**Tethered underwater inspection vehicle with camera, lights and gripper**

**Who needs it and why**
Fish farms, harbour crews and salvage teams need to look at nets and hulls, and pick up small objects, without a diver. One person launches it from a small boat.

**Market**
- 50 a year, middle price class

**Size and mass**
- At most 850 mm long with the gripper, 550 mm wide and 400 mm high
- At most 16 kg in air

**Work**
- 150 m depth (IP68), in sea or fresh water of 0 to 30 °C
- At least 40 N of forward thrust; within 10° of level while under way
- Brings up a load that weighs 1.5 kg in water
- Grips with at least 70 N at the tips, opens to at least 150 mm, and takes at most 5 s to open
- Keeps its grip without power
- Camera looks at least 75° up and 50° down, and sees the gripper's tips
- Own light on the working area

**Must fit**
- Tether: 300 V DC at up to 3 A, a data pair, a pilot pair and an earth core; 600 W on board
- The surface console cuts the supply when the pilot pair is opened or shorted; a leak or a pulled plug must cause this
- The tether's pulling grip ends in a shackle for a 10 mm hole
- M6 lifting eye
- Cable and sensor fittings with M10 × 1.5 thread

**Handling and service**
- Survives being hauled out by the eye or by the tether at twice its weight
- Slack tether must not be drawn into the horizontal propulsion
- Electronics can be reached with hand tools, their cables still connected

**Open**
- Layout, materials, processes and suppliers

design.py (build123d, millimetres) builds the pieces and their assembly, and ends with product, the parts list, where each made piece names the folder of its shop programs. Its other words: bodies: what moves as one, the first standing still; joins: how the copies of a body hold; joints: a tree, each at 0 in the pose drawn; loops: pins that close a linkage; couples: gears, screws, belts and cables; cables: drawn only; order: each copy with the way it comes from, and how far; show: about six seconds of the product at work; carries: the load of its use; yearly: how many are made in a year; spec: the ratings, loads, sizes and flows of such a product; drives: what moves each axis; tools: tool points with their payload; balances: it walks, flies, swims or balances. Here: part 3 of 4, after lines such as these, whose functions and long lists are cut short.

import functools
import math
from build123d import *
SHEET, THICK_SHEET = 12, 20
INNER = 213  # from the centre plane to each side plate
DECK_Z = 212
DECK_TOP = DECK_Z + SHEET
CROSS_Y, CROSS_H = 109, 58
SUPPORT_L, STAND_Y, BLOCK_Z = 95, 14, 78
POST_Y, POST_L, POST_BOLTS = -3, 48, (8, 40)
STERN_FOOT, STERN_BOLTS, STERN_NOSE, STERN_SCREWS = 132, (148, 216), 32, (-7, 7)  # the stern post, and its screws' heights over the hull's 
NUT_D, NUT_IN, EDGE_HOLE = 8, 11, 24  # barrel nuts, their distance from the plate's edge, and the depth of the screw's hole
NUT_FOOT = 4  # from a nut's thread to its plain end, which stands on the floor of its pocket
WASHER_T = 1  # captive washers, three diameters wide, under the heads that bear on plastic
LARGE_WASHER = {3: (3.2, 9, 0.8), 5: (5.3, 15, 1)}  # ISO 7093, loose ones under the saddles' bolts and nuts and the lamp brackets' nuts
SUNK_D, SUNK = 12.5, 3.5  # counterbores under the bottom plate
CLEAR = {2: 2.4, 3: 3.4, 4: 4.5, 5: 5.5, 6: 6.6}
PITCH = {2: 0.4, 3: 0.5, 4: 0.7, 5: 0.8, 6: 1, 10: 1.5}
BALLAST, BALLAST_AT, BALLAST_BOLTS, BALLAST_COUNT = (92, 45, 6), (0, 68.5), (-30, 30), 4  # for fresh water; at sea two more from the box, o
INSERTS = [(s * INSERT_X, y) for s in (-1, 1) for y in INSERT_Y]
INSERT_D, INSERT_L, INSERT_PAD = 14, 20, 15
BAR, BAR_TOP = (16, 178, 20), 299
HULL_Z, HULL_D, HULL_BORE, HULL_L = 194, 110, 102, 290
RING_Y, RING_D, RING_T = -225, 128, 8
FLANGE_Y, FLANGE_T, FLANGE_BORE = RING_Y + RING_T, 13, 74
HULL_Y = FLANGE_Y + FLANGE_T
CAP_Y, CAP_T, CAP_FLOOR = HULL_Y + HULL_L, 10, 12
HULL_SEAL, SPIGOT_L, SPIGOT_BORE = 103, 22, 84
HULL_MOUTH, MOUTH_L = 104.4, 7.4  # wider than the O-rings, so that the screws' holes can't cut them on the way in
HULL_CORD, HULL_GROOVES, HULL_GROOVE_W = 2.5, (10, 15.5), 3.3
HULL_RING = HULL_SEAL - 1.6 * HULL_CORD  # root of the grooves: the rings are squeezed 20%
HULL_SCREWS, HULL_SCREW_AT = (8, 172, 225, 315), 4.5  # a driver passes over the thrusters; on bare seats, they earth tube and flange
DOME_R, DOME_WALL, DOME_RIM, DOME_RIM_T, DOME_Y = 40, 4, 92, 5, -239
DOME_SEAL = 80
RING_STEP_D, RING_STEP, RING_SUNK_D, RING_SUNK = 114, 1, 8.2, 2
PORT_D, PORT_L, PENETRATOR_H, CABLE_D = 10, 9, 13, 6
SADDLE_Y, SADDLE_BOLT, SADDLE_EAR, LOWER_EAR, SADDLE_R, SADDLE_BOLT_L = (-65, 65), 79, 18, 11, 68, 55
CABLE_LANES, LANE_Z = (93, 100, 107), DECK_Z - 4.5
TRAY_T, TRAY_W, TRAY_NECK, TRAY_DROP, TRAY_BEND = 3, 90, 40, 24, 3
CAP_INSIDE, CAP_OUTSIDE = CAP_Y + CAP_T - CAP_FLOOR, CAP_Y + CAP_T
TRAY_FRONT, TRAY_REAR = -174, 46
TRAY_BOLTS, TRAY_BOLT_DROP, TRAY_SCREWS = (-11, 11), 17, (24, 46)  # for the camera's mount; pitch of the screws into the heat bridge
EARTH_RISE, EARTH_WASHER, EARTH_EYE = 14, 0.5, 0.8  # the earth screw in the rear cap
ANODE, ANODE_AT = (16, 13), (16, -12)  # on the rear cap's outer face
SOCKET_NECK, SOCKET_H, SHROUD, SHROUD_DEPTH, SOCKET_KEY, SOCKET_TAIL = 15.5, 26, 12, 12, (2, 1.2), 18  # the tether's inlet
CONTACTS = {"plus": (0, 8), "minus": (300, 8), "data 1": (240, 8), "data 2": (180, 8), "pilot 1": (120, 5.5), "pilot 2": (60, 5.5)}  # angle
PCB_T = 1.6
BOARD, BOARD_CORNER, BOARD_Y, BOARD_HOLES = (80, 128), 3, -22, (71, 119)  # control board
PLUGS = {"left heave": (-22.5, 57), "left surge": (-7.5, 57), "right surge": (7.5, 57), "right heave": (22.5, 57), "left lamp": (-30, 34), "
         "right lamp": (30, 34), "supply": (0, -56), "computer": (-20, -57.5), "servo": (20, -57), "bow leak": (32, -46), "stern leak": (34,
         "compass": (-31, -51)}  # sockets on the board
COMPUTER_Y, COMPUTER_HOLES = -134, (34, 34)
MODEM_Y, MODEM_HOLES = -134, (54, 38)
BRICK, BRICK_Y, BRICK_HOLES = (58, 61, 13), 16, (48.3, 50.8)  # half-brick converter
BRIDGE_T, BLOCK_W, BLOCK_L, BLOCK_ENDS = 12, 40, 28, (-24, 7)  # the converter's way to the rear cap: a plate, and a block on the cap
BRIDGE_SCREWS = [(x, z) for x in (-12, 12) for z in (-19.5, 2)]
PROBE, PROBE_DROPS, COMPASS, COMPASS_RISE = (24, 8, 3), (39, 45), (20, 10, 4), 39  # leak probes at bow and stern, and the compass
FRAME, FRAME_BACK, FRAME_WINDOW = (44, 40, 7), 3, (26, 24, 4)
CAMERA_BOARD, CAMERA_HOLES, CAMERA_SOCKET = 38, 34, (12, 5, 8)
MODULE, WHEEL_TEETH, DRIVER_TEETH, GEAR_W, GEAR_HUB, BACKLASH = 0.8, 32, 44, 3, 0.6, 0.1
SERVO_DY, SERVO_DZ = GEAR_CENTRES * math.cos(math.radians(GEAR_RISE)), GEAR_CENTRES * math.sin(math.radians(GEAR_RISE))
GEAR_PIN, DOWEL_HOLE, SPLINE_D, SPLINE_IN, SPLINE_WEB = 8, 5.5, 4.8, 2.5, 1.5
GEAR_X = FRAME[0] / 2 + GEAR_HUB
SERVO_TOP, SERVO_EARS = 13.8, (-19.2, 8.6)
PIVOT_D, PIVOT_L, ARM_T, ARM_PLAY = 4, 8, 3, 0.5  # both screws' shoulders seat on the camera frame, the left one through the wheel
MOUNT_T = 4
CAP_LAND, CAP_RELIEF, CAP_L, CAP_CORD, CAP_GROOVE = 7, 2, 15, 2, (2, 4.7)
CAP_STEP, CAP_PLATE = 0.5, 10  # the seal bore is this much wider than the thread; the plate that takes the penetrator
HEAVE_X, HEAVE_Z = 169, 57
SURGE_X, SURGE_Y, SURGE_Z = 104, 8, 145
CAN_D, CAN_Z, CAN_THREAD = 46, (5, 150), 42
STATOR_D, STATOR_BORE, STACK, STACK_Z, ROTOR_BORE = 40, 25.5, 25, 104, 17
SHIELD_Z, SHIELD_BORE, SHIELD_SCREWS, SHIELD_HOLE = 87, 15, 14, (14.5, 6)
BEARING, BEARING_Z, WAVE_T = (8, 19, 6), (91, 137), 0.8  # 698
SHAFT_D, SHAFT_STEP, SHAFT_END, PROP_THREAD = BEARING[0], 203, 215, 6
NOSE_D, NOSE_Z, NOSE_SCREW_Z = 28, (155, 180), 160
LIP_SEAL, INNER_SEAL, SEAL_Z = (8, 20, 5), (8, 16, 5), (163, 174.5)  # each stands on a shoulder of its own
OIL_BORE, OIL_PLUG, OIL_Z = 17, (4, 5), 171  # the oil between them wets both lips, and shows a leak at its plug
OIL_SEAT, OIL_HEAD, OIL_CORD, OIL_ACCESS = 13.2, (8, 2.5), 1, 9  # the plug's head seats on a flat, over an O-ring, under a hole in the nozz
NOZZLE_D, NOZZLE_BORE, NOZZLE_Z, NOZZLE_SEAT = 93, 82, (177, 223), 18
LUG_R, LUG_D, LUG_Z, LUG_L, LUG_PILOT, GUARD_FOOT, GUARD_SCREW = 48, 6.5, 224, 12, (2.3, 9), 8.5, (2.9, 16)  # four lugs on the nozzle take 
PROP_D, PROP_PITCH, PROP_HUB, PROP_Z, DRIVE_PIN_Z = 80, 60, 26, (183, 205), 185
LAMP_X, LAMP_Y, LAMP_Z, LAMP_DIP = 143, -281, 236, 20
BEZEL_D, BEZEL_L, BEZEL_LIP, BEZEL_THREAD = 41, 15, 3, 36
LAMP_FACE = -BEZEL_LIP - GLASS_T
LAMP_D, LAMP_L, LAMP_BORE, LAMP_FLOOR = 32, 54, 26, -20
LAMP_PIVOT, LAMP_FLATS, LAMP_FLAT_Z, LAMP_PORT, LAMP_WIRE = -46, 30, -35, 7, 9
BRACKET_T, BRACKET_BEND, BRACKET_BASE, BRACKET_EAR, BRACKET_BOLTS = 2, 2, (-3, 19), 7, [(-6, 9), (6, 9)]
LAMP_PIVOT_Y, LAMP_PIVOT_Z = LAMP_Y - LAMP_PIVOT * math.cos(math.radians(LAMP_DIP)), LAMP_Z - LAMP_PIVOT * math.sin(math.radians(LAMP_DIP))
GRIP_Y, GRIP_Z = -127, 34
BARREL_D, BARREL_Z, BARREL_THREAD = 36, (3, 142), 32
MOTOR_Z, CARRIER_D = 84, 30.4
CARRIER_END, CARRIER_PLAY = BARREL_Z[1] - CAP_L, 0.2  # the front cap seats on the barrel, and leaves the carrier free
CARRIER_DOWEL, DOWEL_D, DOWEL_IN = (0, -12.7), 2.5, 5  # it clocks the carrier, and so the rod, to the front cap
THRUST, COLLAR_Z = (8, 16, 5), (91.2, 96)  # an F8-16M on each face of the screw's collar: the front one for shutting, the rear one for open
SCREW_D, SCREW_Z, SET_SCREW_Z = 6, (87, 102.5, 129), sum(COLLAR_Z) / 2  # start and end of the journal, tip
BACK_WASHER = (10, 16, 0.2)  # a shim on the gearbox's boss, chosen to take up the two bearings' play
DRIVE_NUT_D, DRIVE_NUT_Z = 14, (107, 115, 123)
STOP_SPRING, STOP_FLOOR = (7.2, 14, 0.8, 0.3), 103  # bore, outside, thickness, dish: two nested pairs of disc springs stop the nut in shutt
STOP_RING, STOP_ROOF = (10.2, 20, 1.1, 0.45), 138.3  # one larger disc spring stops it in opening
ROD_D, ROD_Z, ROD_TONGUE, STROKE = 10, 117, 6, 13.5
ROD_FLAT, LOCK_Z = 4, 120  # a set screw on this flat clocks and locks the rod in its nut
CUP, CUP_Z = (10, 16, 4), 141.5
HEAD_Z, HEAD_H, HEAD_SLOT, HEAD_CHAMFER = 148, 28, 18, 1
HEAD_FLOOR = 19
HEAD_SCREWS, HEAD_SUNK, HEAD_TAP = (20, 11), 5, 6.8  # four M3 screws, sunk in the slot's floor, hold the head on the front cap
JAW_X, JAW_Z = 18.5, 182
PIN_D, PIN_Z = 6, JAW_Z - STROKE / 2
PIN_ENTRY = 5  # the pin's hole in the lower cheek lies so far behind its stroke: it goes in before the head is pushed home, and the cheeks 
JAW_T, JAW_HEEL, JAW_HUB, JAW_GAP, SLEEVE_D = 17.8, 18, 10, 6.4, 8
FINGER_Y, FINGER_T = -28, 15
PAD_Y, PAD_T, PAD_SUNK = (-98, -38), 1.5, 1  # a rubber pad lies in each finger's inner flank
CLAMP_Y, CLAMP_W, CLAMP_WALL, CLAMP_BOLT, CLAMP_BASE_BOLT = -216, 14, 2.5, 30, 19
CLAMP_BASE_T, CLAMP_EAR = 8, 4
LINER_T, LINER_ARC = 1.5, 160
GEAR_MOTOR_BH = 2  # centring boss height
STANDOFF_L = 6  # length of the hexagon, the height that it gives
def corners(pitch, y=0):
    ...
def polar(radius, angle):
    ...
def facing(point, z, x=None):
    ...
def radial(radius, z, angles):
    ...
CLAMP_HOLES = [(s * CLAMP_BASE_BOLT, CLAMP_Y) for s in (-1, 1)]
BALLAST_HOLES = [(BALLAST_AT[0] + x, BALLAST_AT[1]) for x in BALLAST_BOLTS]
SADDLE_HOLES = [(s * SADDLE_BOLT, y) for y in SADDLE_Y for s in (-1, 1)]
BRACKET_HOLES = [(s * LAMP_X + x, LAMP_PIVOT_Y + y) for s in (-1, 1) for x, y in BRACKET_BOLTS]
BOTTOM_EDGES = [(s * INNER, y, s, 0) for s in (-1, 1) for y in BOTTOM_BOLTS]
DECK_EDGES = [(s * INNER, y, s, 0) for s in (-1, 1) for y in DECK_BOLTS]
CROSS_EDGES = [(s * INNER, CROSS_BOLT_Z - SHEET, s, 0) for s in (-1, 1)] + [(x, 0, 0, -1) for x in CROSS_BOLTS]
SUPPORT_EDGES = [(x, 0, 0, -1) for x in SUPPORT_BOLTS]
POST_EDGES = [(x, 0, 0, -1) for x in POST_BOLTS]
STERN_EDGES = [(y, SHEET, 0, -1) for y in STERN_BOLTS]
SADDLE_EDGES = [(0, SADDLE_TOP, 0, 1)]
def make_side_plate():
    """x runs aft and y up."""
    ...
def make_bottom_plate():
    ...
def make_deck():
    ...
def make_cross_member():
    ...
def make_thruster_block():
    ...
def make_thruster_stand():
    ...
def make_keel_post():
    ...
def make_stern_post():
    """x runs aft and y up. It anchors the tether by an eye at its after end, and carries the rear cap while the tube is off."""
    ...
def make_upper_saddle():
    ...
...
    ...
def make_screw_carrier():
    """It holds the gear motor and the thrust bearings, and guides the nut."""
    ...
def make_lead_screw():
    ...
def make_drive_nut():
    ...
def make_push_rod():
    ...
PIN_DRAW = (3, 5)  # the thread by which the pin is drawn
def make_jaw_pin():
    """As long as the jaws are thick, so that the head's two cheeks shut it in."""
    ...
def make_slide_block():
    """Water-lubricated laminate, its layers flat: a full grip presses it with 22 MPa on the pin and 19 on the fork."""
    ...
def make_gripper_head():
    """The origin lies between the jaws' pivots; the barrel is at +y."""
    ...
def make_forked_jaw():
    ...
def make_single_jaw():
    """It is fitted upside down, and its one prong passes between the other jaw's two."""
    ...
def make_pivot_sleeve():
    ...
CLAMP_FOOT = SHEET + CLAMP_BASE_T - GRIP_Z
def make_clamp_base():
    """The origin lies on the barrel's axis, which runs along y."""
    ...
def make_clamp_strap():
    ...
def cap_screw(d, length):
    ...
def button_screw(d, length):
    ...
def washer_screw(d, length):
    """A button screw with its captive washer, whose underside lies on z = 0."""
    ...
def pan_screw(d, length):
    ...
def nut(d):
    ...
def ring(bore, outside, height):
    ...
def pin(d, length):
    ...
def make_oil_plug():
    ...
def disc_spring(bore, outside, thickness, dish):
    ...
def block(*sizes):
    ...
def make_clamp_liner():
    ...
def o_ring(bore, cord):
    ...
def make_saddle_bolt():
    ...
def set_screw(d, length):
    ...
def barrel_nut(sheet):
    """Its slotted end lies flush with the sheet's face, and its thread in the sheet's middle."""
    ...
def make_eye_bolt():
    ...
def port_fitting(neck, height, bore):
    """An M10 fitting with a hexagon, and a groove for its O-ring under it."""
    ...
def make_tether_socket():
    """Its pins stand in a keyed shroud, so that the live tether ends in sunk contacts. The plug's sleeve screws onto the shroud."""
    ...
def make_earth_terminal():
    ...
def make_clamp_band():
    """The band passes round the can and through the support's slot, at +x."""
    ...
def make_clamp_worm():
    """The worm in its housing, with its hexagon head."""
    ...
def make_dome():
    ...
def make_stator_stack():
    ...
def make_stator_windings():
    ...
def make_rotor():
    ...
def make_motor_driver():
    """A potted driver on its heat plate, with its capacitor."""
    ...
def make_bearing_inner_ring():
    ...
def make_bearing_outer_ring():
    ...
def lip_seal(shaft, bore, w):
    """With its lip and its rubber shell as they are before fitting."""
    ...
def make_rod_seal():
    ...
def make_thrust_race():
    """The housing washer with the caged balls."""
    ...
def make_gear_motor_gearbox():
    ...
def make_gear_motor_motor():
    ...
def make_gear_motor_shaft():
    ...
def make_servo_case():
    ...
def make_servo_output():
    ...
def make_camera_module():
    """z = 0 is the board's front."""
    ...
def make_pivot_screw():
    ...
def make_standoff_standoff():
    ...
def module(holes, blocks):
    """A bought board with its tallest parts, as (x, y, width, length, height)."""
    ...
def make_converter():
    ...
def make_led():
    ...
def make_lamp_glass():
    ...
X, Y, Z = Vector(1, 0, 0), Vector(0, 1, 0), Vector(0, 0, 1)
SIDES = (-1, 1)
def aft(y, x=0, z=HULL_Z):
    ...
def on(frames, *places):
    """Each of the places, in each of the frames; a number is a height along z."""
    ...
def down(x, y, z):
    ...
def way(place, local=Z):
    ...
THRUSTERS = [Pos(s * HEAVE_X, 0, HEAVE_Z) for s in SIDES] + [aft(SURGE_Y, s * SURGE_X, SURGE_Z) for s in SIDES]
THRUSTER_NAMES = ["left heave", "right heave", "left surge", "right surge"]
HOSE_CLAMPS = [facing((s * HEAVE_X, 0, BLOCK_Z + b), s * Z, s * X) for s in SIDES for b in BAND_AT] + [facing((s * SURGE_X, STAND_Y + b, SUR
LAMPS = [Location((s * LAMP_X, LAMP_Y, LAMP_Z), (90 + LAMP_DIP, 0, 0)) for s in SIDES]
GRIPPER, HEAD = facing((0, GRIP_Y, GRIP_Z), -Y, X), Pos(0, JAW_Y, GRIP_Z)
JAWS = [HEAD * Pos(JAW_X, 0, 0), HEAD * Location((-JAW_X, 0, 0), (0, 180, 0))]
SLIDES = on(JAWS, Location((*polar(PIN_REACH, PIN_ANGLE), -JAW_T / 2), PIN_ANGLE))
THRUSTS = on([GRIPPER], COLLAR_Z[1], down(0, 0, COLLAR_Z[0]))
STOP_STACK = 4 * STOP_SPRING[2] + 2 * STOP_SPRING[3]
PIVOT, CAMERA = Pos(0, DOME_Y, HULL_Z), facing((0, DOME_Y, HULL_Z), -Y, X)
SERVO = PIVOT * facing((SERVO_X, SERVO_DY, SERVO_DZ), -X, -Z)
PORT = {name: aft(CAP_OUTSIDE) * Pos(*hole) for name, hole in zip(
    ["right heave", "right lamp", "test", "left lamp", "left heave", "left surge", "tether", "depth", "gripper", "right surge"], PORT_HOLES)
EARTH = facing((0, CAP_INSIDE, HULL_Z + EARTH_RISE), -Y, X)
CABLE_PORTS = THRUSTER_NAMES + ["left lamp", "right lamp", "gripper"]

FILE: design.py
BOARD_Z, UNDER_Z = HULL_Z + STANDOFF_L, HULL_Z - TRAY_T
UPPER_POSTS, LOWER_POSTS = corners(BOARD_HOLES, BOARD_Y) + corners(COMPUTER_HOLES, COMPUTER_Y), corners(MODEM_HOLES, MODEM_Y)

AT = {
    "Bottom plate": [Pos(0, 0, 0)],
    "Side plate": [facing((x, 0, 0), X, Y) for x in (-INNER - SHEET, INNER)],
    "Deck": [Pos(0, 0, DECK_Z)],
    "Cross member": [facing((0, CROSS_Y + SHEET, SHEET), -Y, X)],
    "Thruster block": [facing((s * INNER, 0, BLOCK_Z + (s < 0) * SUPPORT_L), -Y, s * Z) for s in SIDES],
    "Thruster stand": [facing((s * SURGE_X, STAND_Y, SHEET), X, Y) for s in SIDES],
    "Keel post": [facing((0, POST_Y, SHEET), X, Y)],
    "Stern post": [facing((-SHEET / 2, 0, 0), X, Y)],
    "Post screw": [facing((0, CAP_OUTSIDE + STERN_NOSE, HULL_Z + z), Y) for z in STERN_SCREWS],
    "Upper saddle": [facing((0, y, HULL_Z), -Y, X) for y in SADDLE_Y],
    "Lower saddle": [facing((0, y, HULL_Z), -Y, X) for y in SADDLE_Y],
    "Saddle bolt": [down(*p, HULL_Z - LOWER_EAR - LARGE_WASHER[5][2]) for p in SADDLE_HOLES],
    "Saddle washer": [Pos(*p, DECK_TOP) for p in SADDLE_HOLES] + [down(*p, HULL_Z - LOWER_EAR) for p in SADDLE_HOLES],
    "Saddle nut": [Pos(*p, DECK_TOP + LARGE_WASHER[5][2]) for p in SADDLE_HOLES],
    "Lifting bar": [Pos(0, 0, BAR_TOP)],
    "Lifting eye": [Pos(0, 0, BAR_TOP)],
    "Ballast plate": [Pos(*BALLAST_AT, SHEET + k * BALLAST[2]) for k in range(BALLAST_COUNT)],
    "Ballast bolt": [down(*p, SUNK) for p in BALLAST_HOLES],
    "Ballast nut": [Pos(*p, SHEET + BALLAST_COUNT * BALLAST[2]) for p in BALLAST_HOLES],
    "Float": [Pos(0, 0, 0)],
    "Float insert": [down(*p, DECK_TOP) for p in INSERTS],
    "Float screw": [down(*p, DECK_Z) for p in INSERTS],
    "Clamp band": HOSE_CLAMPS,
    "Clamp worm": HOSE_CLAMPS,
    # hull
    "Hull tube": [aft(HULL_Y)],
    "Front flange": [aft(FLANGE_Y)],
    "Rear cap": [aft(CAP_Y)],
    "Hull O-ring": [aft(y + s * (g + HULL_GROOVE_W / 2)) for y, s in ((HULL_Y, 1), (CAP_Y, -1)) for g in HULL_GROOVES],
    "Hull screw": on([aft(HULL_Y)], *[p for z in (HULL_SCREW_AT, HULL_L - HULL_SCREW_AT) for p in radial(HULL_D / 2, z, HULL_SCREWS)]),
    "Dome O-ring": [aft(FLANGE_Y + 0.4 * HULL_CORD)],
    "Dome": [aft(FLANGE_Y)],
    "Dome ring": [aft(RING_Y)],
    "Bright dome screw": on([aft(RING_Y)], *[down(*p, RING_SUNK) for p in RING_HOLES[2::3]]),
    "Black dome screw": on([aft(RING_Y)], *[down(*p, RING_SUNK) for k, p in enumerate(RING_HOLES) if k % 3 != 2]),
    "Penetrator": on(THRUSTERS, down(0, 0, 0)) + on(LAMPS, down(0, -LAMP_PORT, -LAMP_L)) + on([GRIPPER], down(0, 0, 0)) + [PORT[n] for n in CABLE_PORTS],
    "Test plug": [PORT["test"]],
    "Depth sensor": [PORT["depth"]],
    "Tether socket": [PORT["tether"]],
    "Anode": on([aft(CAP_OUTSIDE)], Pos(*ANODE_AT)),
    "Anode screw": on([aft(CAP_OUTSIDE)], Pos(*ANODE_AT, ANODE[1])),
    "Earth washer": [EARTH],
    "Earth terminal": on([EARTH], EARTH_WASHER),
    "Earth screw": on([EARTH], EARTH_WASHER + EARTH_EYE),
    "Tray": [Pos(0, 0, HULL_Z)],
    "Heat bridge": [Pos(0, 0, HULL_Z)],
    "Bridge screw": [facing((x, BLOCK_FRONT, HULL_Z + z), -Y) for x, z in BRIDGE_SCREWS],
    "Tray screw": [Pos(*p, HULL_Z) for p in TRAY_HOLES],
    "Mount screw": [facing((x, TRAY_FRONT - MOUNT_T, HULL_Z - TRAY_BOLT_DROP), -Y) for x in TRAY_BOLTS],
    "Standoff": [Pos(*p, HULL_Z) for p in UPPER_POSTS] + [down(*p, UNDER_Z) for p in LOWER_POSTS],
    "Board screw": [Pos(*p, BOARD_Z + PCB_T) for p in UPPER_POSTS] + [down(*p, UNDER_Z - STANDOFF_L - PCB_T) for p in LOWER_POSTS],
    "Control board": [Pos(0, BOARD_Y, BOARD_Z)],
    "Computer": [Pos(0, COMPUTER_Y, BOARD_Z)],
    "Tether modem": [down(0, MODEM_Y, UNDER_Z - STANDOFF_L)],
    "Converter": [down(0, BRICK_Y, HULL_Z + BRIDGE_UNDER)],
    "Converter screw": [down(*p, HULL_Z + BRIDGE_UNDER - BRICK[2]) for p in corners(BRICK_HOLES, BRICK_Y)],
    "Leak probe": [aft(TRAY_FRONT, 0, HULL_Z - PROBE_DROPS[0]), facing((0, CAP_Y - SPIGOT_L, HULL_Z - PROBE_DROPS[1]), -Y, X)],
    "Compass": [aft(TRAY_FRONT, 0, HULL_Z + COMPASS_RISE)],
    # camera
    "Camera mount": [PIVOT],
    "Camera frame": [CAMERA],
    "Camera": on([CAMERA], -FRAME_BACK),
    "Camera socket": on([CAMERA], down(0, (CAMERA_BOARD - CAMERA_SOCKET[1]) / 2, -FRAME_BACK - PCB_T)),
    "Camera screw": on([CAMERA], *[Pos(*p, FRAME[2] - FRAME_BACK) for p in corners((CAMERA_HOLES, CAMERA_HOLES))]),
    "Camera nut": on([CAMERA], *[down(*p, -FRAME_BACK - PCB_T) for p in corners((CAMERA_HOLES, CAMERA_HOLES))]),
    "Tilt wheel": [PIVOT * facing((-GEAR_X, 0, 0), -X, (0, SERVO_DY, SERVO_DZ))],
    "Wheel dowel": [PIVOT * facing((5 - FRAME[0] / 2, 0, GEAR_PIN), -X)],
    "Pivot screw": [PIVOT * facing((s * (FRAME[0] / 2 + PIVOT_L), 0, 0), s * X) for s in SIDES],
    "Servo case": [SERVO],
    "Servo output": [SERVO],
    "Servo screw": on([SERVO], *[Pos(x, 0, 2.5) for x in SERVO_EARS]),
    "Servo gear": [PIVOT * facing((-GEAR_X, SERVO_DY, SERVO_DZ), -X, (0, SERVO_DY, SERVO_DZ)) * Rot(0, 0, 180 / DRIVER_TEETH)],
    "Servo gear screw": on([SERVO], SERVO_TOP + SPLINE_WEB),
    # thrusters
    "Motor can": THRUSTERS,
    "Tail cap": THRUSTERS,
    "Nose cap": THRUSTERS,
    "Can O-ring": on(THRUSTERS, CAN_Z[0] + sum(CAP_GROOVE) / 2, CAN_Z[1] - sum(CAP_GROOVE) / 2),
    "Bearing shield": THRUSTERS,
    "Lead sleeve": on(THRUSTERS, Pos(0, SHIELD_HOLE[0], SHIELD_Z)),
    "Motor driver": on(THRUSTERS, SHIELD_Z),
    "Driver screw": on(THRUSTERS, *[down(s * SHIELD_SCREWS, 0, SHIELD_Z - 2) for s in SIDES]),
    "Stator stack": on(THRUSTERS, STACK_Z),
    "Stator windings": on(THRUSTERS, STACK_Z),
    "Rotor": on(THRUSTERS, ROTOR_Z[0]),
    "Propeller shaft": THRUSTERS,
    "Wave washer": on(THRUSTERS, JOURNAL_END),
    "Bearing inner ring": on(THRUSTERS, *BEARING_Z),
    "Bearing outer ring": on(THRUSTERS, *BEARING_Z),

    "Inner seal": on(THRUSTERS, SEAL_Z[0]),
    "Shaft seal": on(THRUSTERS, SEAL_Z[1]),
    "Oil O-ring": on(on(THRUSTERS, *OIL_PORT), OIL_GROOVE[1] / 2),
    "Oil plug": on(THRUSTERS, *OIL_PORT),
    "Nozzle": THRUSTERS,
    "Nozzle screw": on(THRUSTERS, *radial(NOZZLE_SEAT, NOSE_SCREW_Z, (0, 180))),
    "Drive pin": on(THRUSTERS, facing((-8, 0, DRIVE_PIN_Z), X)),
    "Left propeller": THRUSTERS[0::2],
    "Right propeller": THRUSTERS[1::2],
    "Propeller washer": on(THRUSTERS, PROP_Z[1]),
    "Propeller nut": on(THRUSTERS, PROP_Z[1] + 1.6),
    "Guard": THRUSTERS,
    "Guard screw": on(THRUSTERS, *[Pos(*p, LUG_Z + GUARD_FOOT) for p in LUGS]),
    # lamps
    "Lamp body": LAMPS,
    "LED": on(LAMPS, LAMP_FLOOR),
    "Reflector": LAMPS,
    "Lamp O-ring": on(LAMPS, LAMP_FACE - LAMP_SEAL[1] / 2),
    "Lamp glass": on(LAMPS, LAMP_FACE),
    "Lamp bezel": LAMPS,
    "Lamp bracket": [Pos(s * LAMP_X, LAMP_PIVOT_Y, DECK_TOP) for s in SIDES],
    "Lamp screw": on(LAMPS, *radial(LAMP_FLATS / 2 + BRACKET_T, LAMP_PIVOT, (0, 180))),
    "Bracket screw": [Pos(*p, DECK_TOP + BRACKET_T) for p in BRACKET_HOLES],
    "Bracket washer": [down(*p, DECK_Z) for p in BRACKET_HOLES],
    "Bracket nut": [down(*p, DECK_Z - LARGE_WASHER[3][2]) for p in BRACKET_HOLES],
    # gripper
    "Gripper barrel": [GRIPPER],
    "Gripper rear cap": [GRIPPER],
    "Gripper front cap": [GRIPPER],
    "Barrel O-ring": on([GRIPPER], BARREL_Z[0] + sum(CAP_GROOVE) / 2, BARREL_Z[1] - sum(CAP_GROOVE) / 2),
    "Gearbox": on([GRIPPER], MOTOR_Z),
    "Gripper motor": on([GRIPPER], MOTOR_Z),
    "Gear motor shaft": on([GRIPPER], MOTOR_Z),
    "Motor screw": on([GRIPPER], *[Pos(*p, CARRIER_SCREW_Z) for p in MOTOR_SCREWS]),
    "Screw carrier": [GRIPPER],
    "Back washer": on([GRIPPER], MOTOR_Z + GEAR_MOTOR_BH),
    "Lead screw": [GRIPPER],
    "Set screw": on([GRIPPER], *radial((THRUST[1] - 1) / 2, SET_SCREW_Z, (0,))),
    "Thrust washer": THRUSTS,
    "Thrust race": THRUSTS,
    "Stop spring": on([GRIPPER], STOP_FLOOR, STOP_FLOOR + STOP_SPRING[2], down(0, 0, STOP_FLOOR + STOP_STACK - STOP_SPRING[2]), down(0, 0, STOP_FLOOR + STOP_STACK)),
    "Stop ring": on([GRIPPER], down(0, 0, STOP_ROOF)),
    "Stop sleeve": [GRIPPER],
    "Carrier dowel": on([GRIPPER], down(*CARRIER_DOWEL, CARRIER_END + DOWEL_IN)),
    "Drive nut": [GRIPPER],
    "Push rod": [GRIPPER],
    "Lock screw": on([GRIPPER], *radial(DRIVE_NUT_D / 2, LOCK_Z, (90,))),
    "Rod seal": on([GRIPPER], CUP_Z),
    "Seal retainer": [GRIPPER],
    "Gripper head": [HEAD],
    "Head screw": [HEAD * facing((x, HEAD_FLOOR + HEAD_SUNK, z), -Y) for x, z in corners(HEAD_SCREWS)],
    "Forked jaw": JAWS[:1],
    "Single jaw": JAWS[1:],
    "Jaw pad": on(JAWS, facing((PAD_SUNK - JAW_HUB, sum(PAD_Y) / 2, 0), -X, Y)),
    "Jaw pin": [HEAD * Pos(0, JAW_Z - PIN_Z, -JAW_T / 2)],
    "Slide block": SLIDES,
    "Pivot sleeve": [HEAD * Pos(s * JAW_X, 0, -HEAD_SLOT / 2) for s in SIDES],
    "Jaw screw": [HEAD * Pos(s * JAW_X, 0, HEAD_H / 2) for s in SIDES],
    "Jaw nut": [HEAD * down(s * JAW_X, 0, -HEAD_H / 2) for s in SIDES],
    "Clamp base": [Pos(0, CLAMP_Y, GRIP_Z)],
    "Clamp strap": [Pos(0, CLAMP_Y, GRIP_Z)],
    "Clamp liner": [Location((0, CLAMP_Y, GRIP_Z), (0, -90 - LINER_ARC / 2, 0))],
    "Clamp base screw": [down(*p, SUNK) for p in CLAMP_HOLES],
    "Clamp screw": [Pos(s * CLAMP_BOLT, CLAMP_Y, GRIP_Z + CLAMP_FOOT + CLAMP_EAR) for s in SIDES],
}
AT["Port O-ring"] = on(AT["Penetrator"] + AT["Test plug"] + AT["Depth sensor"] + AT["Tether socket"], 0.58)

# Each screw of the frame passes through one plate into a barrel nut in the edge of the next.
AT["Barrel nut"], AT["Long barrel nut"], AT["Frame screw"], EDGE_JOINTS, EDGE_NUTS = [], [], [], {}, {}
for plate, edges, thick in (("Bottom plate", BOTTOM_EDGES, False), ("Deck", DECK_EDGES, False), ("Cross member", CROSS_EDGES, False), ("Stern post", STERN_EDGES, False),
                            ("Thruster block", SUPPORT_EDGES, True), ("Thruster stand", SUPPORT_EDGES, True), ("Keel post", POST_EDGES, True), ("Upper saddle", SADDLE_EDGES, True)):
    kind, middle, face = ("Long barrel nut", 0, THICK_SHEET / 2) if thick else ("Barrel nut", SHEET / 2, SHEET)
    for place in AT[plate]:
        for x, y, u, v in edges:
            grip = SHEET - SUNK if way(place, Vector(u, v)).Z < -0.5 else SHEET
            AT[kind].append(place * facing((x - NUT_IN * u, y - NUT_IN * v, face), Z, (u, v, 0)))
            AT["Frame screw"].append(place * facing((x + grip * u, y + grip * v, middle), (u, v, 0)))
            EDGE_JOINTS.setdefault(plate, []).append(len(AT["Frame screw"]))
            EDGE_NUTS.setdefault(plate, (kind, []))[1].append(len(AT[kind]))


def placed(name, piece):
    return [place * piece for place in AT[name]]


if __name__ == "__main__":
    assembly = Compound(children=[
        *placed("Bottom plate", make_bottom_plate()),  # Bottom plate
        *placed("Side plate", make_side_plate()),  # Side plate
        *placed("Deck", make_deck()),  # Deck
        *placed("Cross member", make_cross_member()),  # Cross member
        *placed("Thruster block", make_thruster_block()),  # Thruster block
        *placed("Thruster stand", make_thruster_stand()),  # Thruster stand
        *placed("Keel post", make_keel_post()),  # Keel post
        *placed("Stern post", make_stern_post()),  # Stern post
        *placed("Post screw", washer_screw(4, 40)),  # Post screw
        *placed("Upper saddle", make_upper_saddle()),  # Upper saddle
        *placed("Lower saddle", make_lower_saddle()),  # Lower saddle
        *placed("Saddle bolt", make_saddle_bolt()),  # Saddle bolt
        *placed("Saddle washer", ring(*LARGE_WASHER[5])),  # Saddle washer
        *placed("Saddle nut", nut(5)),  # Saddle nut
        *placed("Lifting bar", make_lifting_bar()),  # Lifting bar
        *placed("Lifting eye", make_eye_bolt()),  # Lifting eye
        *placed("Ballast plate", make_ballast_plate()),  # Ballast plate
        *placed("Ballast bolt", washer_screw(4, 40)),  # Ballast bolt
        *placed("Ballast nut", nut(4)),  # Ballast nut
        *placed("Float", make_float()),  # Float
        *placed("Float insert", make_float_insert()),  # Float insert
        *placed("Float screw", washer_screw(5, 25)),  # Float screw
        *placed("Clamp band", make_clamp_band()),  # Clamp band
        *placed("Clamp worm", make_clamp_worm()),  # Clamp worm
        *placed("Hull tube", make_hull_tube()),  # Hull tube
        *placed("Front flange", make_front_flange()),  # Front flange
        *placed("Rear cap", make_rear_cap()),  # Rear cap
        *placed("Hull O-ring", o_ring(HULL_RING, HULL_CORD)),  # Hull O-ring
        *placed("Hull screw", button_screw(3, 8)),  # Hull screw
        *placed("Dome O-ring", o_ring(DOME_SEAL, HULL_CORD)),  # Dome O-ring
        *placed("Dome", make_dome()),  # Dome
        *placed("Dome ring", make_dome_ring()),  # Dome ring
        *placed("Bright dome screw", button_screw(4, 12)),  # Bright dome screw
        *placed("Black dome screw", button_screw(4, 12)),  # Black dome screw
        *placed("Penetrator", port_fitting(10.5, PENETRATOR_H, CABLE_D + 0.3)),  # Penetrator
        *placed("Test plug", port_fitting(12, 10, 0)),  # Test plug
        *placed("Depth sensor", port_fitting(9, 9, 0)),  # Depth sensor
        *placed("Tether socket", make_tether_socket()),  # Tether socket
        *placed("Anode", ring(CLEAR[4], *ANODE)),  # Anode
        *placed("Anode screw", cap_screw(4, 20)),  # Anode screw
        *placed("Earth washer", ring(4.3, 8, EARTH_WASHER)),  # Earth washer
        *placed("Earth terminal", make_earth_terminal()),  # Earth terminal
        *placed("Earth screw", cap_screw(4, 8)),  # Earth screw
        *placed("Tray", make_tray()),  # Tray
        *placed("Heat bridge", make_heat_bridge()),  # Heat bridge
        *placed("Bridge screw", cap_screw(4, 35)),  # Bridge screw
        *placed("Tray screw", button_screw(4, 10)),  # Tray screw
        *placed("Mount screw", cap_screw(3, 8)),  # Mount screw
        *placed("Standoff", make_standoff_standoff()),  # Standoff
        *placed("Board screw", pan_screw(3, 5)),  # Board screw
        *placed("Control board", make_control_board()),  # Control board
        *placed("Computer", module(COMPUTER_HOLES, [(0, 9.5, 16, 21, 13.5), (10, -11, 6, 14, 9), (-16, 0, 5, 20, 7), (-4, -10, 14, 14, 2)])),  # Computer
        *placed("Tether modem", module(MODEM_HOLES, [(-10, -14, 12, 12, 9), (10, -14, 16, 12, 9), (0, 6, 22, 16, 4)])),  # Tether modem
        *placed("Converter", make_converter()),  # Converter
        *placed("Converter screw", cap_screw(3, 20)),  # Converter screw
        *placed("Leak probe", block(*PROBE)),  # Leak probe
        *placed("Compass", block(*COMPASS)),  # Compass
        *placed("Camera mount", make_camera_mount()),  # Camera mount
        *placed("Camera frame", make_camera_frame()),  # Camera frame
        *placed("Camera", make_camera_module()),  # Camera
        *placed("Camera socket", block(*CAMERA_SOCKET)),  # Camera socket
        *placed("Camera screw", pan_screw(2, 12)),  # Camera screw
        *placed("Camera nut", nut(2)),  # Camera nut
        *placed("Tilt wheel", make_tilt_wheel()),  # Tilt wheel
        *placed("Wheel dowel", pin(2, 8)),  # Wheel dowel
        *placed("Pivot screw", make_pivot_screw()),  # Pivot screw
        *placed("Servo case", make_servo_case()),  # Servo case
        *placed("Servo output", make_servo_output()),  # Servo output
        *placed("Servo screw", pan_screw(2.2, 8)),  # Servo screw
        *placed("Servo gear", make_servo_gear()),  # Servo gear
        *placed("Servo gear screw", pan_screw(2, 5)),  # Servo gear screw
        *placed("Motor can", make_motor_can()),  # Motor can
        *placed("Tail cap", make_tail_cap()),  # Tail cap
        *placed("Nose cap", make_nose_cap()),  # Nose cap
        *placed("Can O-ring", o_ring(39, CAP_CORD)),  # Can O-ring
        *placed("Bearing shield", make_bearing_shield()),  # Bearing shield
        *placed("Lead sleeve", ring(SHIELD_HOLE[1] - 1.5, SHIELD_HOLE[1] + 0.2, SHIELD_FACE - SHIELD_Z)),  # Lead sleeve
        *placed("Motor driver", make_motor_driver()),  # Motor driver
        *placed("Driver screw", button_screw(3, 8)),  # Driver screw
        *placed("Stator stack", make_stator_stack()),  # Stator stack
        *placed("Stator windings", make_stator_windings()),  # Stator windings
        *placed("Rotor", make_rotor()),  # Rotor
        *placed("Propeller shaft", make_propeller_shaft()),  # Propeller shaft
        *placed("Wave washer", ring(15, BEARING[1] - 0.3, WAVE_T)),  # Wave washer
        *placed("Bearing inner ring", make_bearing_inner_ring()),  # Bearing inner ring
        *placed("Bearing outer ring", make_bearing_outer_ring()),  # Bearing outer ring
        *placed("Shaft seal", lip_seal(*LIP_SEAL)),  # Shaft seal
        *placed("Inner seal", lip_seal(*INNER_SEAL)),  # Inner seal
        *placed("Oil O-ring", o_ring(OIL_PLUG[0], OIL_CORD)),  # Oil O-ring
        *placed("Oil plug", make_oil_plug()),  # Oil plug
        *placed("Nozzle", make_nozzle()),  # Nozzle
        *placed("Nozzle screw", cap_screw(3, 8)),  # Nozzle screw
        *placed("Drive pin", pin(3, 16)),  # Drive pin
        *placed("Left propeller", make_left_propeller()),  # Left propeller
        *placed("Right propeller", make_right_propeller()),  # Right propeller
        *placed("Propeller washer", ring(6.4, 12, 1.6)),  # Propeller washer
        *placed("Propeller nut", nut(6)),  # Propeller nut
        *placed("Guard", make_guard()),  # Guard
        *placed("Guard screw", pan_screw(*GUARD_SCREW)),  # Guard screw
        *placed("Lamp body", make_lamp_body()),  # Lamp body
        *placed("LED", make_led()),  # LED
        *placed("Reflector", make_reflector()),  # Reflector
        *placed("Lamp O-ring", o_ring(LAMP_BORE, CAP_CORD)),  # Lamp O-ring
        *placed("Lamp glass", make_lamp_glass()),  # Lamp glass
        *placed("Lamp bezel", make_lamp_bezel()),  # Lamp bezel
        *placed("Lamp bracket", make_lamp_bracket()),  # Lamp bracket
        *placed("Lamp screw", button_screw(3, 6)),  # Lamp screw
        *placed("Bracket screw", button_screw(3, 20)),  # Bracket screw
        *placed("Bracket washer", ring(*LARGE_WASHER[3])),  # Bracket washer
        *placed("Bracket nut", nut(3)),  # Bracket nut
        *placed("Gripper barrel", make_gripper_barrel()),  # Gripper barrel
        *placed("Gripper rear cap", make_gripper_rear_cap()),  # Gripper rear cap
        *placed("Gripper front cap", make_gripper_front_cap()),  # Gripper front cap
        *placed("Barrel O-ring", o_ring(29, CAP_CORD)),  # Barrel O-ring
        *placed("Gearbox", make_gear_motor_gearbox()),  # Gearbox
        *placed("Gripper motor", make_gear_motor_motor()),  # Gripper motor
        *placed("Gear motor shaft", make_gear_motor_shaft()),  # Gear motor shaft
        *placed("Motor screw", cap_screw(3, 25)),  # Motor screw
        *placed("Screw carrier", make_screw_carrier()),  # Screw carrier
        *placed("Back washer", ring(*BACK_WASHER)),  # Back washer
        *placed("Lead screw", make_lead_screw()),  # Lead screw
        *placed("Set screw", set_screw(3, 5)),  # Set screw
        *placed("Thrust washer", ring(THRUST[0], THRUST[1] - 0.3, 1.4)),  # Thrust washer
        *placed("Thrust race", make_thrust_race()),  # Thrust race
        *placed("Stop spring", disc_spring(*STOP_SPRING)),  # Stop spring
        *placed("Stop ring", disc_spring(*STOP_RING)),  # Stop ring
        *placed("Stop sleeve", make_stop_sleeve()),  # Stop sleeve
        *placed("Carrier dowel", pin(DOWEL_D, 8)),  # Carrier dowel
        *placed("Drive nut", make_drive_nut()),  # Drive nut
        *placed("Push rod", make_push_rod()),  # Push rod
        *placed("Lock screw", set_screw(3, 3)),  # Lock screw
        *placed("Rod seal", make_rod_seal()),  # Rod seal
        *placed("Seal retainer", make_seal_retainer()),  # Seal retainer
        *placed("Gripper head", make_gripper_head()),  # Gripper head
        *placed("Head screw", cap_screw(3, 16)),  # Head screw
        *placed("Forked jaw", make_forked_jaw()),  # Forked jaw
        *placed("Single jaw", make_single_jaw()),  # Single jaw
        *placed("Jaw pad", block(PAD_Y[1] - PAD_Y[0], FINGER_T - 1, PAD_T)),  # Jaw pad
        *placed("Jaw pin", make_jaw_pin()),  # Jaw pin
        *placed("Slide block", make_slide_block()),  # Slide block
        *placed("Pivot sleeve", make_pivot_sleeve()),  # Pivot sleeve
        *placed("Jaw screw", pan_screw(5, 35)),  # Jaw screw
        *placed("Jaw nut", nut(5)),  # Jaw nut
        *placed("Clamp base", make_clamp_base()),  # Clamp base
        *placed("Clamp strap", make_clamp_strap()),  # Clamp strap
        *placed("Clamp liner", make_clamp_liner()),  # Clamp liner
        *placed("Clamp base screw", washer_screw(4, 16)),  # Clamp base screw
        *placed("Clamp screw", button_screw(5, 10)),  # Clamp screw
        *placed("Port O-ring", o_ring(PORT_D, 1.5)),  # Port O-ring
        *placed("Barrel nut", barrel_nut(SHEET)),  # Barrel nut
        *placed("Long barrel nut", barrel_nut(THICK_SHEET)),  # Long barrel nut
        *placed("Frame screw", washer_screw(4, 30)),  # Frame screw
    ])


# ================================================================ the product
WHITE, BLACK, BRIGHT = "#f0efe8 plastic", "black anodised", "stainless steel"
ALU, STEEL, BRONZE = "aluminium 6061-T6", "stainless steel 316", "phosphor bronze"


def thread(male, d, pitch, start, end):
    ends = [[0, 0, p] if isinstance(p, (int, float)) else list(p) for p in (start, end)]
    return {"male": male, "d": d, "pitch": pitch, "from": ends[0], "to": ends[1]}


def tapped(places, d, depth):
    return [thread(False, d, PITCH[d], p.position, (p * Pos(0, 0, -depth)).position) for p in places]


def cap_thread(male, d, z, way):
    return thread(male, d, 1, z + way * (CAP_LAND + (CAP_RELIEF if male else 0.5)), z + way * (CAP_L if male else CAP_L + 1))


def made(name, material, finish, *threads):
    return {name: {"folder": name.lower().replace(" ", "_"), "material": material, "finish": finish, **({"threads": list(threads)} if threads else {})}}


def bought(name, what, material, finish, grams, *threads, **more):
    return {name: {"bought": what, "material": material, "finish": finish, "grams": grams, **more, **({"threads": list(threads)} if threads else {})}}


def standard(name, size, finish=BRIGHT):
    return {name: {"bought": size, "finish": finish, **({"material": STEEL} if size.startswith(("ISO", "TAPPING")) else {})}}


def with_washer(name, d, length, grams):
    return bought(name, f"button head screw M{d} x {length} with captive washer {3 * d} x {WASHER_T}, stainless A4", STEEL, BRIGHT, grams, thread(True, d, PITCH[d], 0, WASHER_T - length))


def cross_dowel(name, sheet, grams):
    what = f"cross dowel barrel nut M4, {NUT_D} x {sheet // 2 + NUT_FOOT}, thread {NUT_FOOT} from the plain end, slotted, stainless A4"
    return bought(name, what, STEEL, "grey steel", grams, thread(False, 4, 0.7, (-NUT_D / 2, 0, -sheet / 2), (NUT_D / 2, 0, -sheet / 2)))


def copy(name, *numbers):
    return [f"{name}-{n}" for n in numbers or range(1, len(AT[name]) + 1)]


def put(name, *numbers, along=None, travel=40, also=()):
    """Steps that bring these copies in, each along its own z unless a way is given; also: the other parts of the same unit."""
    steps = {}
    for n in numbers or range(1, len(AT[name]) + 1):
        direction = tuple(round(c, 4) + 0.0 for c in (way(AT[name][n - 1]) if along is None else along))
        steps.setdefault((direction, n if also else 0), []).extend(f"{piece}-{n}" for piece in (name, *also))
    return [{"put": copies, "from": list(direction), "travel": travel} for (direction, _), copies in steps.items()]


def stretched(name, *numbers):
    return [{"put": copy(name, *numbers), "in_place": "opened"}]


def strapped(*numbers):
    return [{"put": copy("Clamp band", *numbers), "in_place": "threaded"}] + sum((put("Clamp worm", n, along=way(HOSE_CLAMPS[n - 1], -Y), travel=12) for n in numbers), [])


def group(name, *steps):
    return [{"group": name, "steps": sum(steps, [])}]


def fit(name, along, travel):
    return [{"put": ["@" + name], "from": [round(c, 4) for c in along], "travel": travel}]


def fitting(name, number, ring_number):
    """A port's fitting with its O-ring."""
    return put("Port O-ring", ring_number, travel=10) + put(name, number, travel=20)


def thruster_steps(n):
    """Stator, shield, driver and cable are wired on the bench, and go in as one. The rotor follows with both its bearings, through a plastic foil that centres it."""
    axis, name, pair = way(THRUSTERS[n - 1]), THRUSTER_NAMES[n - 1], (2 * n - 1, 2 * n)
    rings = dict(also=["Bearing outer ring"])
    propeller = ("Left propeller" if n % 2 else "Right propeller", (n + 1) // 2)
    guard = put("Guard", n, travel=20) + put("Guard screw", *range(4 * n - 3, 4 * n + 1), travel=25)
    return (group(name + " stator", put("Bearing shield", n), put("Lead sleeve", n), put("Motor driver", n, along=-axis), put("Driver screw", *pair), put("Stator stack", n, also=["Stator windings"]))
            + group(name + " rotor", put("Propeller shaft", n), put("Bearing inner ring", pair[0], along=-axis, **rings), put("Rotor", n, travel=120), put("Bearing inner ring", pair[1], travel=90, **rings))
            + group(name + " nose", put("Nose cap", n), stretched("Can O-ring", pair[1]), put("Inner seal", n, travel=25), put("Shaft seal", n, travel=15))
            + group(name + " tail", put("Tail cap", n), stretched("Can O-ring", pair[0]), fitting("Penetrator", n, n))
            + group(name, put("Motor can", n), fit(name + " stator", axis, 110), fit(name + " rotor", axis, 70), put("Wave washer", n, travel=90),
                    fit(name + " nose", axis, 90), put("Oil O-ring", n, travel=15), put("Oil plug", n, travel=15), fit(name + " tail", -axis, 30), put("Drive pin", n, travel=20),
                    put("Nozzle", n, travel=70), put("Nozzle screw", *pair, travel=15), put(*propeller, travel=45), put("Propeller washer", n), put("Propeller nut", n), guard))


def lamp_steps(n):
    return group(f"lamp {n}", *[put(name, n) for name in ("Lamp body", "LED", "Reflector", "Lamp O-ring", "Lamp glass", "Lamp bezel")], fitting("Penetrator", 4 + n, 4 + n))


# Drive, front cap and head are clocked to each other on the bench; the barrel then screws onto them, against a spanner on the head's cheeks.
# The lead screw's set screw is tightened through the carrier, with the collar between its bearings. The head stands forward of its seat while the jaw pin goes in.
GRIPPER_STEPS = (
    group("push rod", put("Drive nut"), put("Push rod"), put("Lock screw", travel=10))
    + group("gripper drive", put("Gearbox", also=["Gripper motor", "Gear motor shaft"]), put("Back washer"), put("Thrust washer", 2, along=-Y, also=["Thrust race"]), put("Lead screw"), put("Set screw"),
            put("Thrust washer", 1, also=["Thrust race"]), put("Screw carrier", travel=50), put("Motor screw", travel=110), *[put("Stop spring", n, along=-Y) for n in (1, 2, 3, 4)], fit("push rod", -Y, 30))
    + group("gripper front", put("Gripper front cap"), stretched("Barrel O-ring", 2), put("Stop ring", travel=20), put("Stop sleeve", along=Y, travel=20), put("Carrier dowel", travel=15))
    + group("gripper cartridge", fit("gripper drive", Y, 30), fit("gripper front", -Y, 65), put("Rod seal", travel=50), put("Seal retainer", travel=50), put("Gripper head", along=-Y),
            put("Slide block", along=-Y), [{"put": copy("Jaw pin"), "from": [0, 0, -1], "travel": 30, "aside": {"Gripper head-1": [0, -PIN_ENTRY, 0]}}], put("Head screw", travel=70))
    + group("gripper rear", put("Gripper rear cap"), stretched("Barrel O-ring", 1), fitting("Penetrator", 7, 7))
    + group("right jaw", put("Forked jaw"), put("Pivot sleeve", 2), put("Jaw pad", 1, travel=10))
    + group("left jaw", put("Single jaw"), put("Pivot sleeve", 1), put("Jaw pad", 2, travel=10))
    + group("gripper", put("Gripper barrel"), fit("gripper cartridge", -Y, 135), fit("gripper rear", Y, 30),
            fit("right jaw", way(SLIDES[0], -X), 60), fit("left jaw", way(SLIDES[1], -X), 60), put("Jaw screw"), put("Jaw nut")))

HULL_STEPS = (
    group("camera", put("Camera frame"), put("Camera", along=Y, also=["Camera socket"]), put("Camera screw"), put("Camera nut"), put("Wheel dowel"), put("Tilt wheel"))
    + group("camera head", put("Camera mount"), put("Leak probe", 1), put("Compass"), put("Servo case", also=["Servo output"]), put("Servo screw"), put("Servo gear"), put("Servo gear screw"))
    + group("chassis", put("Rear cap"), stretched("Hull O-ring", 3, 4), put("Port O-ring", *range(8, 18), travel=10), put("Penetrator", *range(8, 15)), put("Test plug"), put("Depth sensor"), put("Tether socket"),
            put("Anode"), put("Anode screw"), put("Earth washer"), put("Earth terminal"), put("Earth screw"), put("Leak probe", 2), put("Heat bridge", along=-Y), put("Bridge screw", travel=110),
            put("Converter"), put("Converter screw"), put("Tray"), put("Tray screw"), put("Standoff"), put("Control board"), put("Computer"), put("Tether modem"), put("Board screw"),
            fit("camera head", -Y, 30), put("Mount screw", travel=15), fit("camera", -Y, 50), put("Pivot screw"))
    + group("front flange", put("Front flange"), stretched("Hull O-ring", 1, 2))
    + group("tube and dome", put("Hull tube"), fit("front flange", -Y, 30), put("Hull screw", 1, 2, 3, 4), put("Dome O-ring", along=-Y, travel=60), put("Dome", along=-Y, travel=60),
            put("Dome ring", along=-Y, travel=70), put("Bright dome screw"), put("Black dome screw")))


def with_nuts(plate, n=1):
    """A plate with its barrel nuts in their pockets."""
    kind, numbers = EDGE_NUTS[plate]
    each = len(numbers) // len(AT[plate])
    return group(f"{plate} {n}", put(plate, n), put(kind, *numbers[(n - 1) * each:n * each], travel=20))


def side_steps(n, name):
    return group(name, put("Side plate", n), fit(f"Thruster block {n}", -SIDES[n - 1] * X, 30), put("Frame screw", *EDGE_JOINTS["Thruster block"][2 * n - 2:2 * n]))


# Screws in metal without a lock nut, and the push rod in its nut, get thread locker; the oil plugs and the caps' threads get an isolating paste.
# The frame's screws take 0.7 N m, the saddles' bolts 1 N m (6.5 MPa under their washers), and the lamp brackets' 0.4 N m (12 MPa).
# Each unit is closed and mounted with its cable free. With the chassis bare on the stern post, each cable is drawn through its port and gripped,
# and its crimped contacts are pushed into their plug's housing. The tube goes on last, through the slack saddles, whose bolts are then drawn up.
# Service: float and test plug off, saddles slack, four screws out; a blade in the rear cap's slots starts the tube, which draws off forward with its dome.
ORDER = (
    sum((thruster_steps(n) for n in (1, 2, 3, 4)), []) + lamp_steps(1) + lamp_steps(2) + GRIPPER_STEPS + HULL_STEPS
    + sum((with_nuts(plate, n + 1) for plate in list(EDGE_JOINTS)[1:] for n in range(len(AT[plate]))), []) + side_steps(1, "left side") + side_steps(2, "right side")
    + group("deck with saddles", fit("Deck 1", Z, 30), fit("Upper saddle 1", -Z, 90), fit("Upper saddle 2", -Z, 90), put("Lower saddle", along=-Z), put("Saddle washer"), put("Saddle bolt", travel=70), put("Saddle nut"))
    + group("float", put("Float"), put("Float insert")) + group("lined strap", put("Clamp strap"), put("Clamp liner", along=-Z))
    + put("Bottom plate") + put("Barrel nut", *EDGE_NUTS["Bottom plate"][1], travel=20)
    + fit("Cross member 1", Z, 30) + put("Frame screw", *EDGE_JOINTS["Cross member"][2:])
    + fit("Thruster stand 1", Z, 70) + fit("Thruster stand 2", Z, 70) + put("Frame screw", *EDGE_JOINTS["Thruster stand"])
    + fit("Keel post 1", Z, 30) + fit("Stern post 1", Z, 30) + put("Frame screw", *EDGE_JOINTS["Keel post"], *EDGE_JOINTS["Stern post"])
    + put("Ballast bolt", travel=60) + sum((put("Ballast plate", n + 1, travel=60) for n in range(BALLAST_COUNT)), []) + put("Ballast nut")
    + fit("left surge", Z, 80) + fit("right surge", Z, 80) + strapped(5, 6, 7, 8)
    + put("Clamp base") + put("Clamp base screw") + fit("gripper", Z, 60) + fit("lined strap", Z, 50) + put("Clamp screw")
    + fit("left side", -X, 40) + [{"put": ["@deck with saddles"], "path": [[SHEET, 0, 0], [0, 0, 180]]}] + fit("right side", X, 40)
    + put("Frame screw", *EDGE_JOINTS["Bottom plate"], *EDGE_JOINTS["Cross member"][:2], *EDGE_JOINTS["Deck"])
    + fit("left heave", Z, 260) + fit("right heave", Z, 260) + strapped(1, 2, 3, 4)
    + put("Lamp bracket") + put("Bracket screw") + put("Bracket washer", travel=15) + put("Bracket nut", travel=15) + fit("lamp 1", way(LAMPS[0]), 80) + fit("lamp 2", way(LAMPS[1]), 80) + put("Lamp screw", travel=12)
    + fit("chassis", -Y, 420) + put("Post screw", travel=50) + fit("tube and dome", -Y, 380) + put("Hull screw", 5, 6, 7, 8, travel=15)
    + put("Lifting bar") + put("Frame screw", *EDGE_JOINTS["Upper saddle"]) + put("Lifting eye") + fit("float", Z, 120) + put("Float screw", travel=30))


def cable(d, finish, *points, frame=Pos(0, 0, 0), radius=None):
    """Straight runs between the points, joined by bends of 3.4 diameters' radius."""
    points = [(frame * Pos(p)).position for p in points]
    ways = [(b - a).normalized() for a, b in zip(points, points[1:])]
    through = [(points[0], ways[0])]
    for corner, before, after in zip(points[1:], ways, ways[1:]):
        reach = (radius or 3.4 * d) * math.tan(math.radians(before.get_angle(after)) / 2)
        through += [(corner - before * reach, before), (corner + after * reach, after)]
    through.append((points[-1], ways[-1]))
    return {"d": d, "finish": finish, "through": [["frame", [round(c, 2) for c in p], [round(c, 4) for c in w]] for p, w in through]}


YELLOW, LEAD, RED, BLUE = "#f0c000 plastic", "black plastic", "red plastic", "blue plastic"
INSIDE, TERMINAL_Z = Pos(0, 0, HULL_Z), BRIDGE_UNDER - BRICK[2] - 4


def leads(d, finishes, *points, across=X, **more):
    """Single cores that run side by side."""
    return [cable(d, finish, *[Vector(p) + across * (d + 0.1) * (k - (len(finishes) - 1) / 2) for p in points], **more) for k, finish in enumerate(finishes)]


def into_port(name, y, z=None):
    """The turn behind the hull, and the way into a port."""
    x, face, level = PORT[name].position
    return ([(x, y, level)] if z is None else [(x, y, z), (x, face + 22, level)]) + [(x, face - PORT_L, level)]


def to_board(name, d, *between, height=7, over=28):
    """From a port's inner end to a socket of the control board."""
    x, y, z = PORT[name].position - (0, PORT_L, HULL_Z)
    return cable(d, LEAD, (x, y, z), (x, y - 12, z), *between, *socket(name, height, over), frame=INSIDE)


def from_tether(contact, d, finish, turn, *points):
    """A core from one of the socket's contacts, straight ahead as far as y = turn."""
    dx, dz = polar(2.8, CONTACTS[contact][0]) if contact in CONTACTS else (0, 0)
    x, y, z = PORT["tether"].position + (dx, -SOCKET_TAIL, dz - HULL_Z)
    return cable(d, finish, (x, y, z), (x, turn, z), *points, frame=INSIDE)


def socket(name, height, over):
    x, y = PLUGS[name]
    return [(x, BOARD_Y + y, over), (x, BOARD_Y + y, STANDOFF_L + PCB_T + height)]

def outer_cables(s, side):
    surge, heave, lamp = (s * x for x in CABLE_LANES)
    tail = [(LAMPS[s > 0] * Pos(0, -LAMP_PORT, -LAMP_L - z)).position for z in (-PORT_L, 48)]
    loop = [(-HEAVE_X, 0, 22), (-152, -52, 19), (-92, -122, LANE_Z)] if s < 0 else [(HEAVE_X, 0, 24), (136, -72, 8), (88, -130, LANE_Z)]
    return [cable(CABLE_D, YELLOW, (s * HEAVE_X, 0, HEAVE_Z + PORT_L), *loop, (heave, -82, LANE_Z), (heave, 152, LANE_Z), *into_port(side + " heave", 152), radius=23),
            cable(CABLE_D, YELLOW, (s * SURGE_X, SURGE_Y + PORT_L, SURGE_Z), (s * SURGE_X, -40, SURGE_Z), (surge, -40, LANE_Z), (surge, 134, LANE_Z), *into_port(side + " surge", 134)),
            cable(CABLE_D, YELLOW, *tail, (lamp + s * 6, -140, LANE_Z), (lamp, -90, LANE_Z), (lamp, 170, LANE_Z), *into_port(side + " lamp", 170, LANE_Z)),
            to_board(side + " heave", 3, (s * 28, 54, 31), height=11, over=31),
            to_board(side + " surge", 3, (s * 30, 62, 4), (s * 12, 52, 31), height=11, over=31),
            to_board(side + " lamp", 2.4, (s * 24, 46, 37), over=26)]


# The camera's lead runs down its back to the pivot, and hangs in a bow that is 30 mm longer than the tilt needs.
LEAD_Y, LEAD_Z = DOME_Y + FRAME_BACK + PCB_T + 5.5, (CAMERA_BOARD - CAMERA_SOCKET[1]) / 2
CAMERA_LEAD = cable(2, RED, (CAMERA_SOCKET[0] / 2, LEAD_Y, LEAD_Z), (14, LEAD_Y, LEAD_Z), (14, LEAD_Y, 0), (14, DOME_Y + 26, 0), (12, DOME_Y + 32, -26), (12, DOME_Y + 50, -26), (13, DOME_Y + 50, 12),
                    (10, COMPUTER_Y - 18, 12), frame=INSIDE)
CAMERA_LEAD["through"][:7] = [["camera", *point[1:]] for point in CAMERA_LEAD["through"][:5]]

FITTING_THREAD = thread(True, PORT_D, 1.5, 0, -PORT_L)
THRUSTER_MOTOR, GEAR_MOTOR, SERVO_UNIT = "frameless torque motor 40 x 25, bore 17, 24 V, 0.3 N m", "planetary gear motor 28 mm, 12 V, 220 rpm, 0.2 N m, 0.85 N m at 2.9 A", "hobby servo micro 13 g, metal gears, 0.18 N m"
CAMERA_UNIT = "USB camera module 1080p, 38 x 38, M12 lens, 5 V 1 W"
THRUST_BEARING, HOSE_CLAMP = "thrust ball bearing F8-16M, 8 x 16 x 5", "worm-drive hose clamp 40 to 60, band 9, stainless A4"
TILT_RATIO = DRIVER_TEETH / WHEEL_TEETH
TURNS = 360 * STROKE / PITCH[SCREW_D]

product = {
    "name": "Qianxun R150 underwater ROV with gripper",
    "yearly": 50,
    "pieces": {
        **{k: v for name in ("Bottom plate", "Side plate", "Deck", "Cross member", "Thruster block", "Thruster stand", "Keel post", "Stern post", "Lower saddle", "Upper saddle") for k, v in made(name, "HDPE", WHITE).items()},
        **made("Float", "foam", "#f2b705 paint"),  # rigid buoyancy foam of 200 kg/m3 for 150 m, not a soft foam
        **made("Float insert", ALU, "aluminium", thread(False, 5, 0.8, 0, -INSERT_L)),
        **made("Lifting bar", ALU, "aluminium", thread(False, 6, 1, 0, -BAR[2])),
        **made("Ballast plate", STEEL, BRIGHT),
        **made("Hull tube", ALU, BLACK),
        **made("Front flange", ALU, BLACK, *tapped([down(*p, 0) for p in RING_HOLES], 4, RING_TAP), *tapped(radial(HULL_MOUTH / 2, FLANGE_T + HULL_SCREW_AT, HULL_SCREWS), 3, HULL_TAP)),
        **made("Rear cap", ALU, BLACK, *tapped([Pos(*p, CAP_T) for p in PORT_HOLES], PORT_D, CAP_FLOOR), *tapped(radial(HULL_MOUTH / 2, -HULL_SCREW_AT, HULL_SCREWS), 3, HULL_TAP),
               *tapped([down(*p, CAP_T - CAP_FLOOR) for p in CAP_TAPS] + [Pos(*p, CAP_T) for p in CAP_OUTER_TAPS], 4, TRAY_TAP)),
        **made("Dome ring", ALU, BLACK),
        **made("Tray", "aluminium 5052-H32", "aluminium", *tapped([Pos(*p, 0) for p in TRAY_TAPS], 3, TRAY_T), *tapped([facing((x, TRAY_FRONT, -TRAY_BOLT_DROP), -Y) for x in TRAY_BOLTS], 3, TRAY_T)),
        **made("Heat bridge", ALU, "aluminium", *tapped([down(*p, BRIDGE_UNDER) for p in corners(BRICK_HOLES, BRICK_Y)], 3, BRIDGE_T), *tapped([Pos(*p, -TRAY_T) for p in TRAY_HOLES], 4, BRIDGE_T)),
        **made("Control board", "FR4", "green"),
        **made("Camera mount", "PA12", "dark grey plastic"),
        **made("Camera frame", ALU, "grey anodised", *tapped([facing((s * FRAME[0] / 2, 0, 0), s * X) for s in SIDES], 3, (FRAME[0] - FRAME_WINDOW[0]) / 2)),
        **made("Tilt wheel", "acetal (POM)", "#d9dfa8 plastic"),
        **made("Servo gear", "acetal (POM)", "#d9dfa8 plastic"),
        **made("Motor can", ALU, BLACK, cap_thread(False, CAN_THREAD, CAN_Z[0], 1), cap_thread(False, CAN_THREAD, CAN_Z[1], -1)),
        **made("Tail cap", ALU, BLACK, cap_thread(True, CAN_THREAD, CAN_Z[0], 1), thread(False, PORT_D, 1.5, 0, CAP_PLATE)),
        **made("Nose cap", ALU, BLACK, cap_thread(True, CAN_THREAD, CAN_Z[1], -1), *tapped(radial(NOSE_D / 2, NOSE_SCREW_Z, (0, 180)), 3, NOSE_TAP), *tapped(OIL_PORT, OIL_PLUG[0], OIL_SEAT - OIL_BORE / 2)),
        **made("Bearing shield", ALU, "aluminium", *tapped([down(s * SHIELD_SCREWS, 0, SHIELD_Z) for s in SIDES], 3, SHIELD_FACE - SHIELD_Z)),
        **made("Propeller shaft", STEEL, "chrome", thread(True, PROP_THREAD, 1, SHAFT_STEP + 2, SHAFT_END)),
        **made("Nozzle", "PA12", "black plastic"),
        **made("Right propeller", "PA12", "black plastic"),
        **made("Left propeller", "PA12", "black plastic"),
        **made("Lamp body", ALU, BLACK, thread(True, BEZEL_THREAD, 1, LAMP_FACE, -BEZEL_L), *tapped(radial(LAMP_FLATS / 2, LAMP_PIVOT, (0, 180)), 3, LAMP_TAP), *tapped([down(0, -LAMP_PORT, -LAMP_L)], PORT_D, PORT_TAP)),
        **made("Lamp bezel", ALU, BLACK, thread(False, BEZEL_THREAD, 1, -BEZEL_L, LAMP_FACE - 1)),
        **made("Reflector", ALU, "polished aluminium"),
        **made("Lamp bracket", "aluminium 5052-H32", BLACK),
        **made("Gripper barrel", ALU, BLACK, cap_thread(False, BARREL_THREAD, BARREL_Z[0], 1), cap_thread(False, BARREL_THREAD, BARREL_Z[1], -1)),
        **made("Gripper rear cap", ALU, BLACK, cap_thread(True, BARREL_THREAD, BARREL_Z[0], 1), thread(False, PORT_D, 1.5, 0, CAP_PLATE)),
        **made("Gripper front cap", ALU, BLACK, cap_thread(True, BARREL_THREAD, BARREL_Z[1], -1), *tapped([Pos(*p, HEAD_Z) for p in corners(HEAD_SCREWS)], 3, HEAD_TAP)),
        **made("Seal retainer", "acetal (POM)", "black plastic"),
        **made("Screw carrier", ALU, "aluminium"),
        **made("Lead screw", STEEL, BRIGHT, thread(True, SCREW_D, 1, SCREW_Z[1] + 2, SCREW_Z[2]), *tapped(radial((THRUST[1] - 1) / 2, SET_SCREW_Z, (0,)), 3, 4.5)),
        **made("Drive nut", BRONZE, "bronze", thread(False, SCREW_D, 1, *DRIVE_NUT_Z[:2]), thread(False, ROD_D, 1, DRIVE_NUT_Z[1] + 1.5, DRIVE_NUT_Z[2]),
               *tapped(radial(DRIVE_NUT_D / 2, LOCK_Z, (90,)), 3, (DRIVE_NUT_D - ROD_D) / 2)),
        **made("Push rod", STEEL, BRIGHT, thread(True, ROD_D, 1, ROD_Z, DRIVE_NUT_Z[2])),
        **made("Gripper head", ALU, BLACK),
        **made("Forked jaw", ALU, BLACK),
        **made("Single jaw", ALU, BLACK),
        **made("Pivot sleeve", "acetal (POM)", "black plastic"),
        **made("Clamp base", ALU, "aluminium", *[t for x, d in ((CLAMP_BOLT, 5), (CLAMP_BASE_BOLT, 4)) for t in tapped([down(s * x, 0, SHEET - GRIP_Z) for s in SIDES], d, CLAMP_BASE_T)]),
        **made("Clamp strap", ALU, BLACK),
        **made("Guard", "PA12", "black plastic"),
        **made("Stop sleeve", "acetal (POM)", "black plastic"),
        **made("Jaw pin", STEEL, BRIGHT, *tapped([down(0, 0, 0)], *PIN_DRAW)),
        **made("Slide block", "phenolic laminate", "#4a2f1c plastic"),
        **cross_dowel("Barrel nut", SHEET, 3.1),
        **cross_dowel("Long barrel nut", THICK_SHEET, 4.7),
        **with_washer("Frame screw", 4, 30, 4),
        **with_washer("Post screw", 4, 40, 4.8),
        **with_washer("Ballast bolt", 4, 40, 4.8),
        **with_washer("Clamp base screw", 4, 16, 2.9),
        **with_washer("Float screw", 5, 25, 5.6),
        **bought("Lifting eye", "eye bolt M6, ring 28 x 16, 75 kg, stainless A4", STEEL, BRIGHT, 24, thread(True, 6, 1, 0, -13)),
        **bought("Clamp band", HOSE_CLAMP, STEEL, "blackened steel", 8, flexible=True),
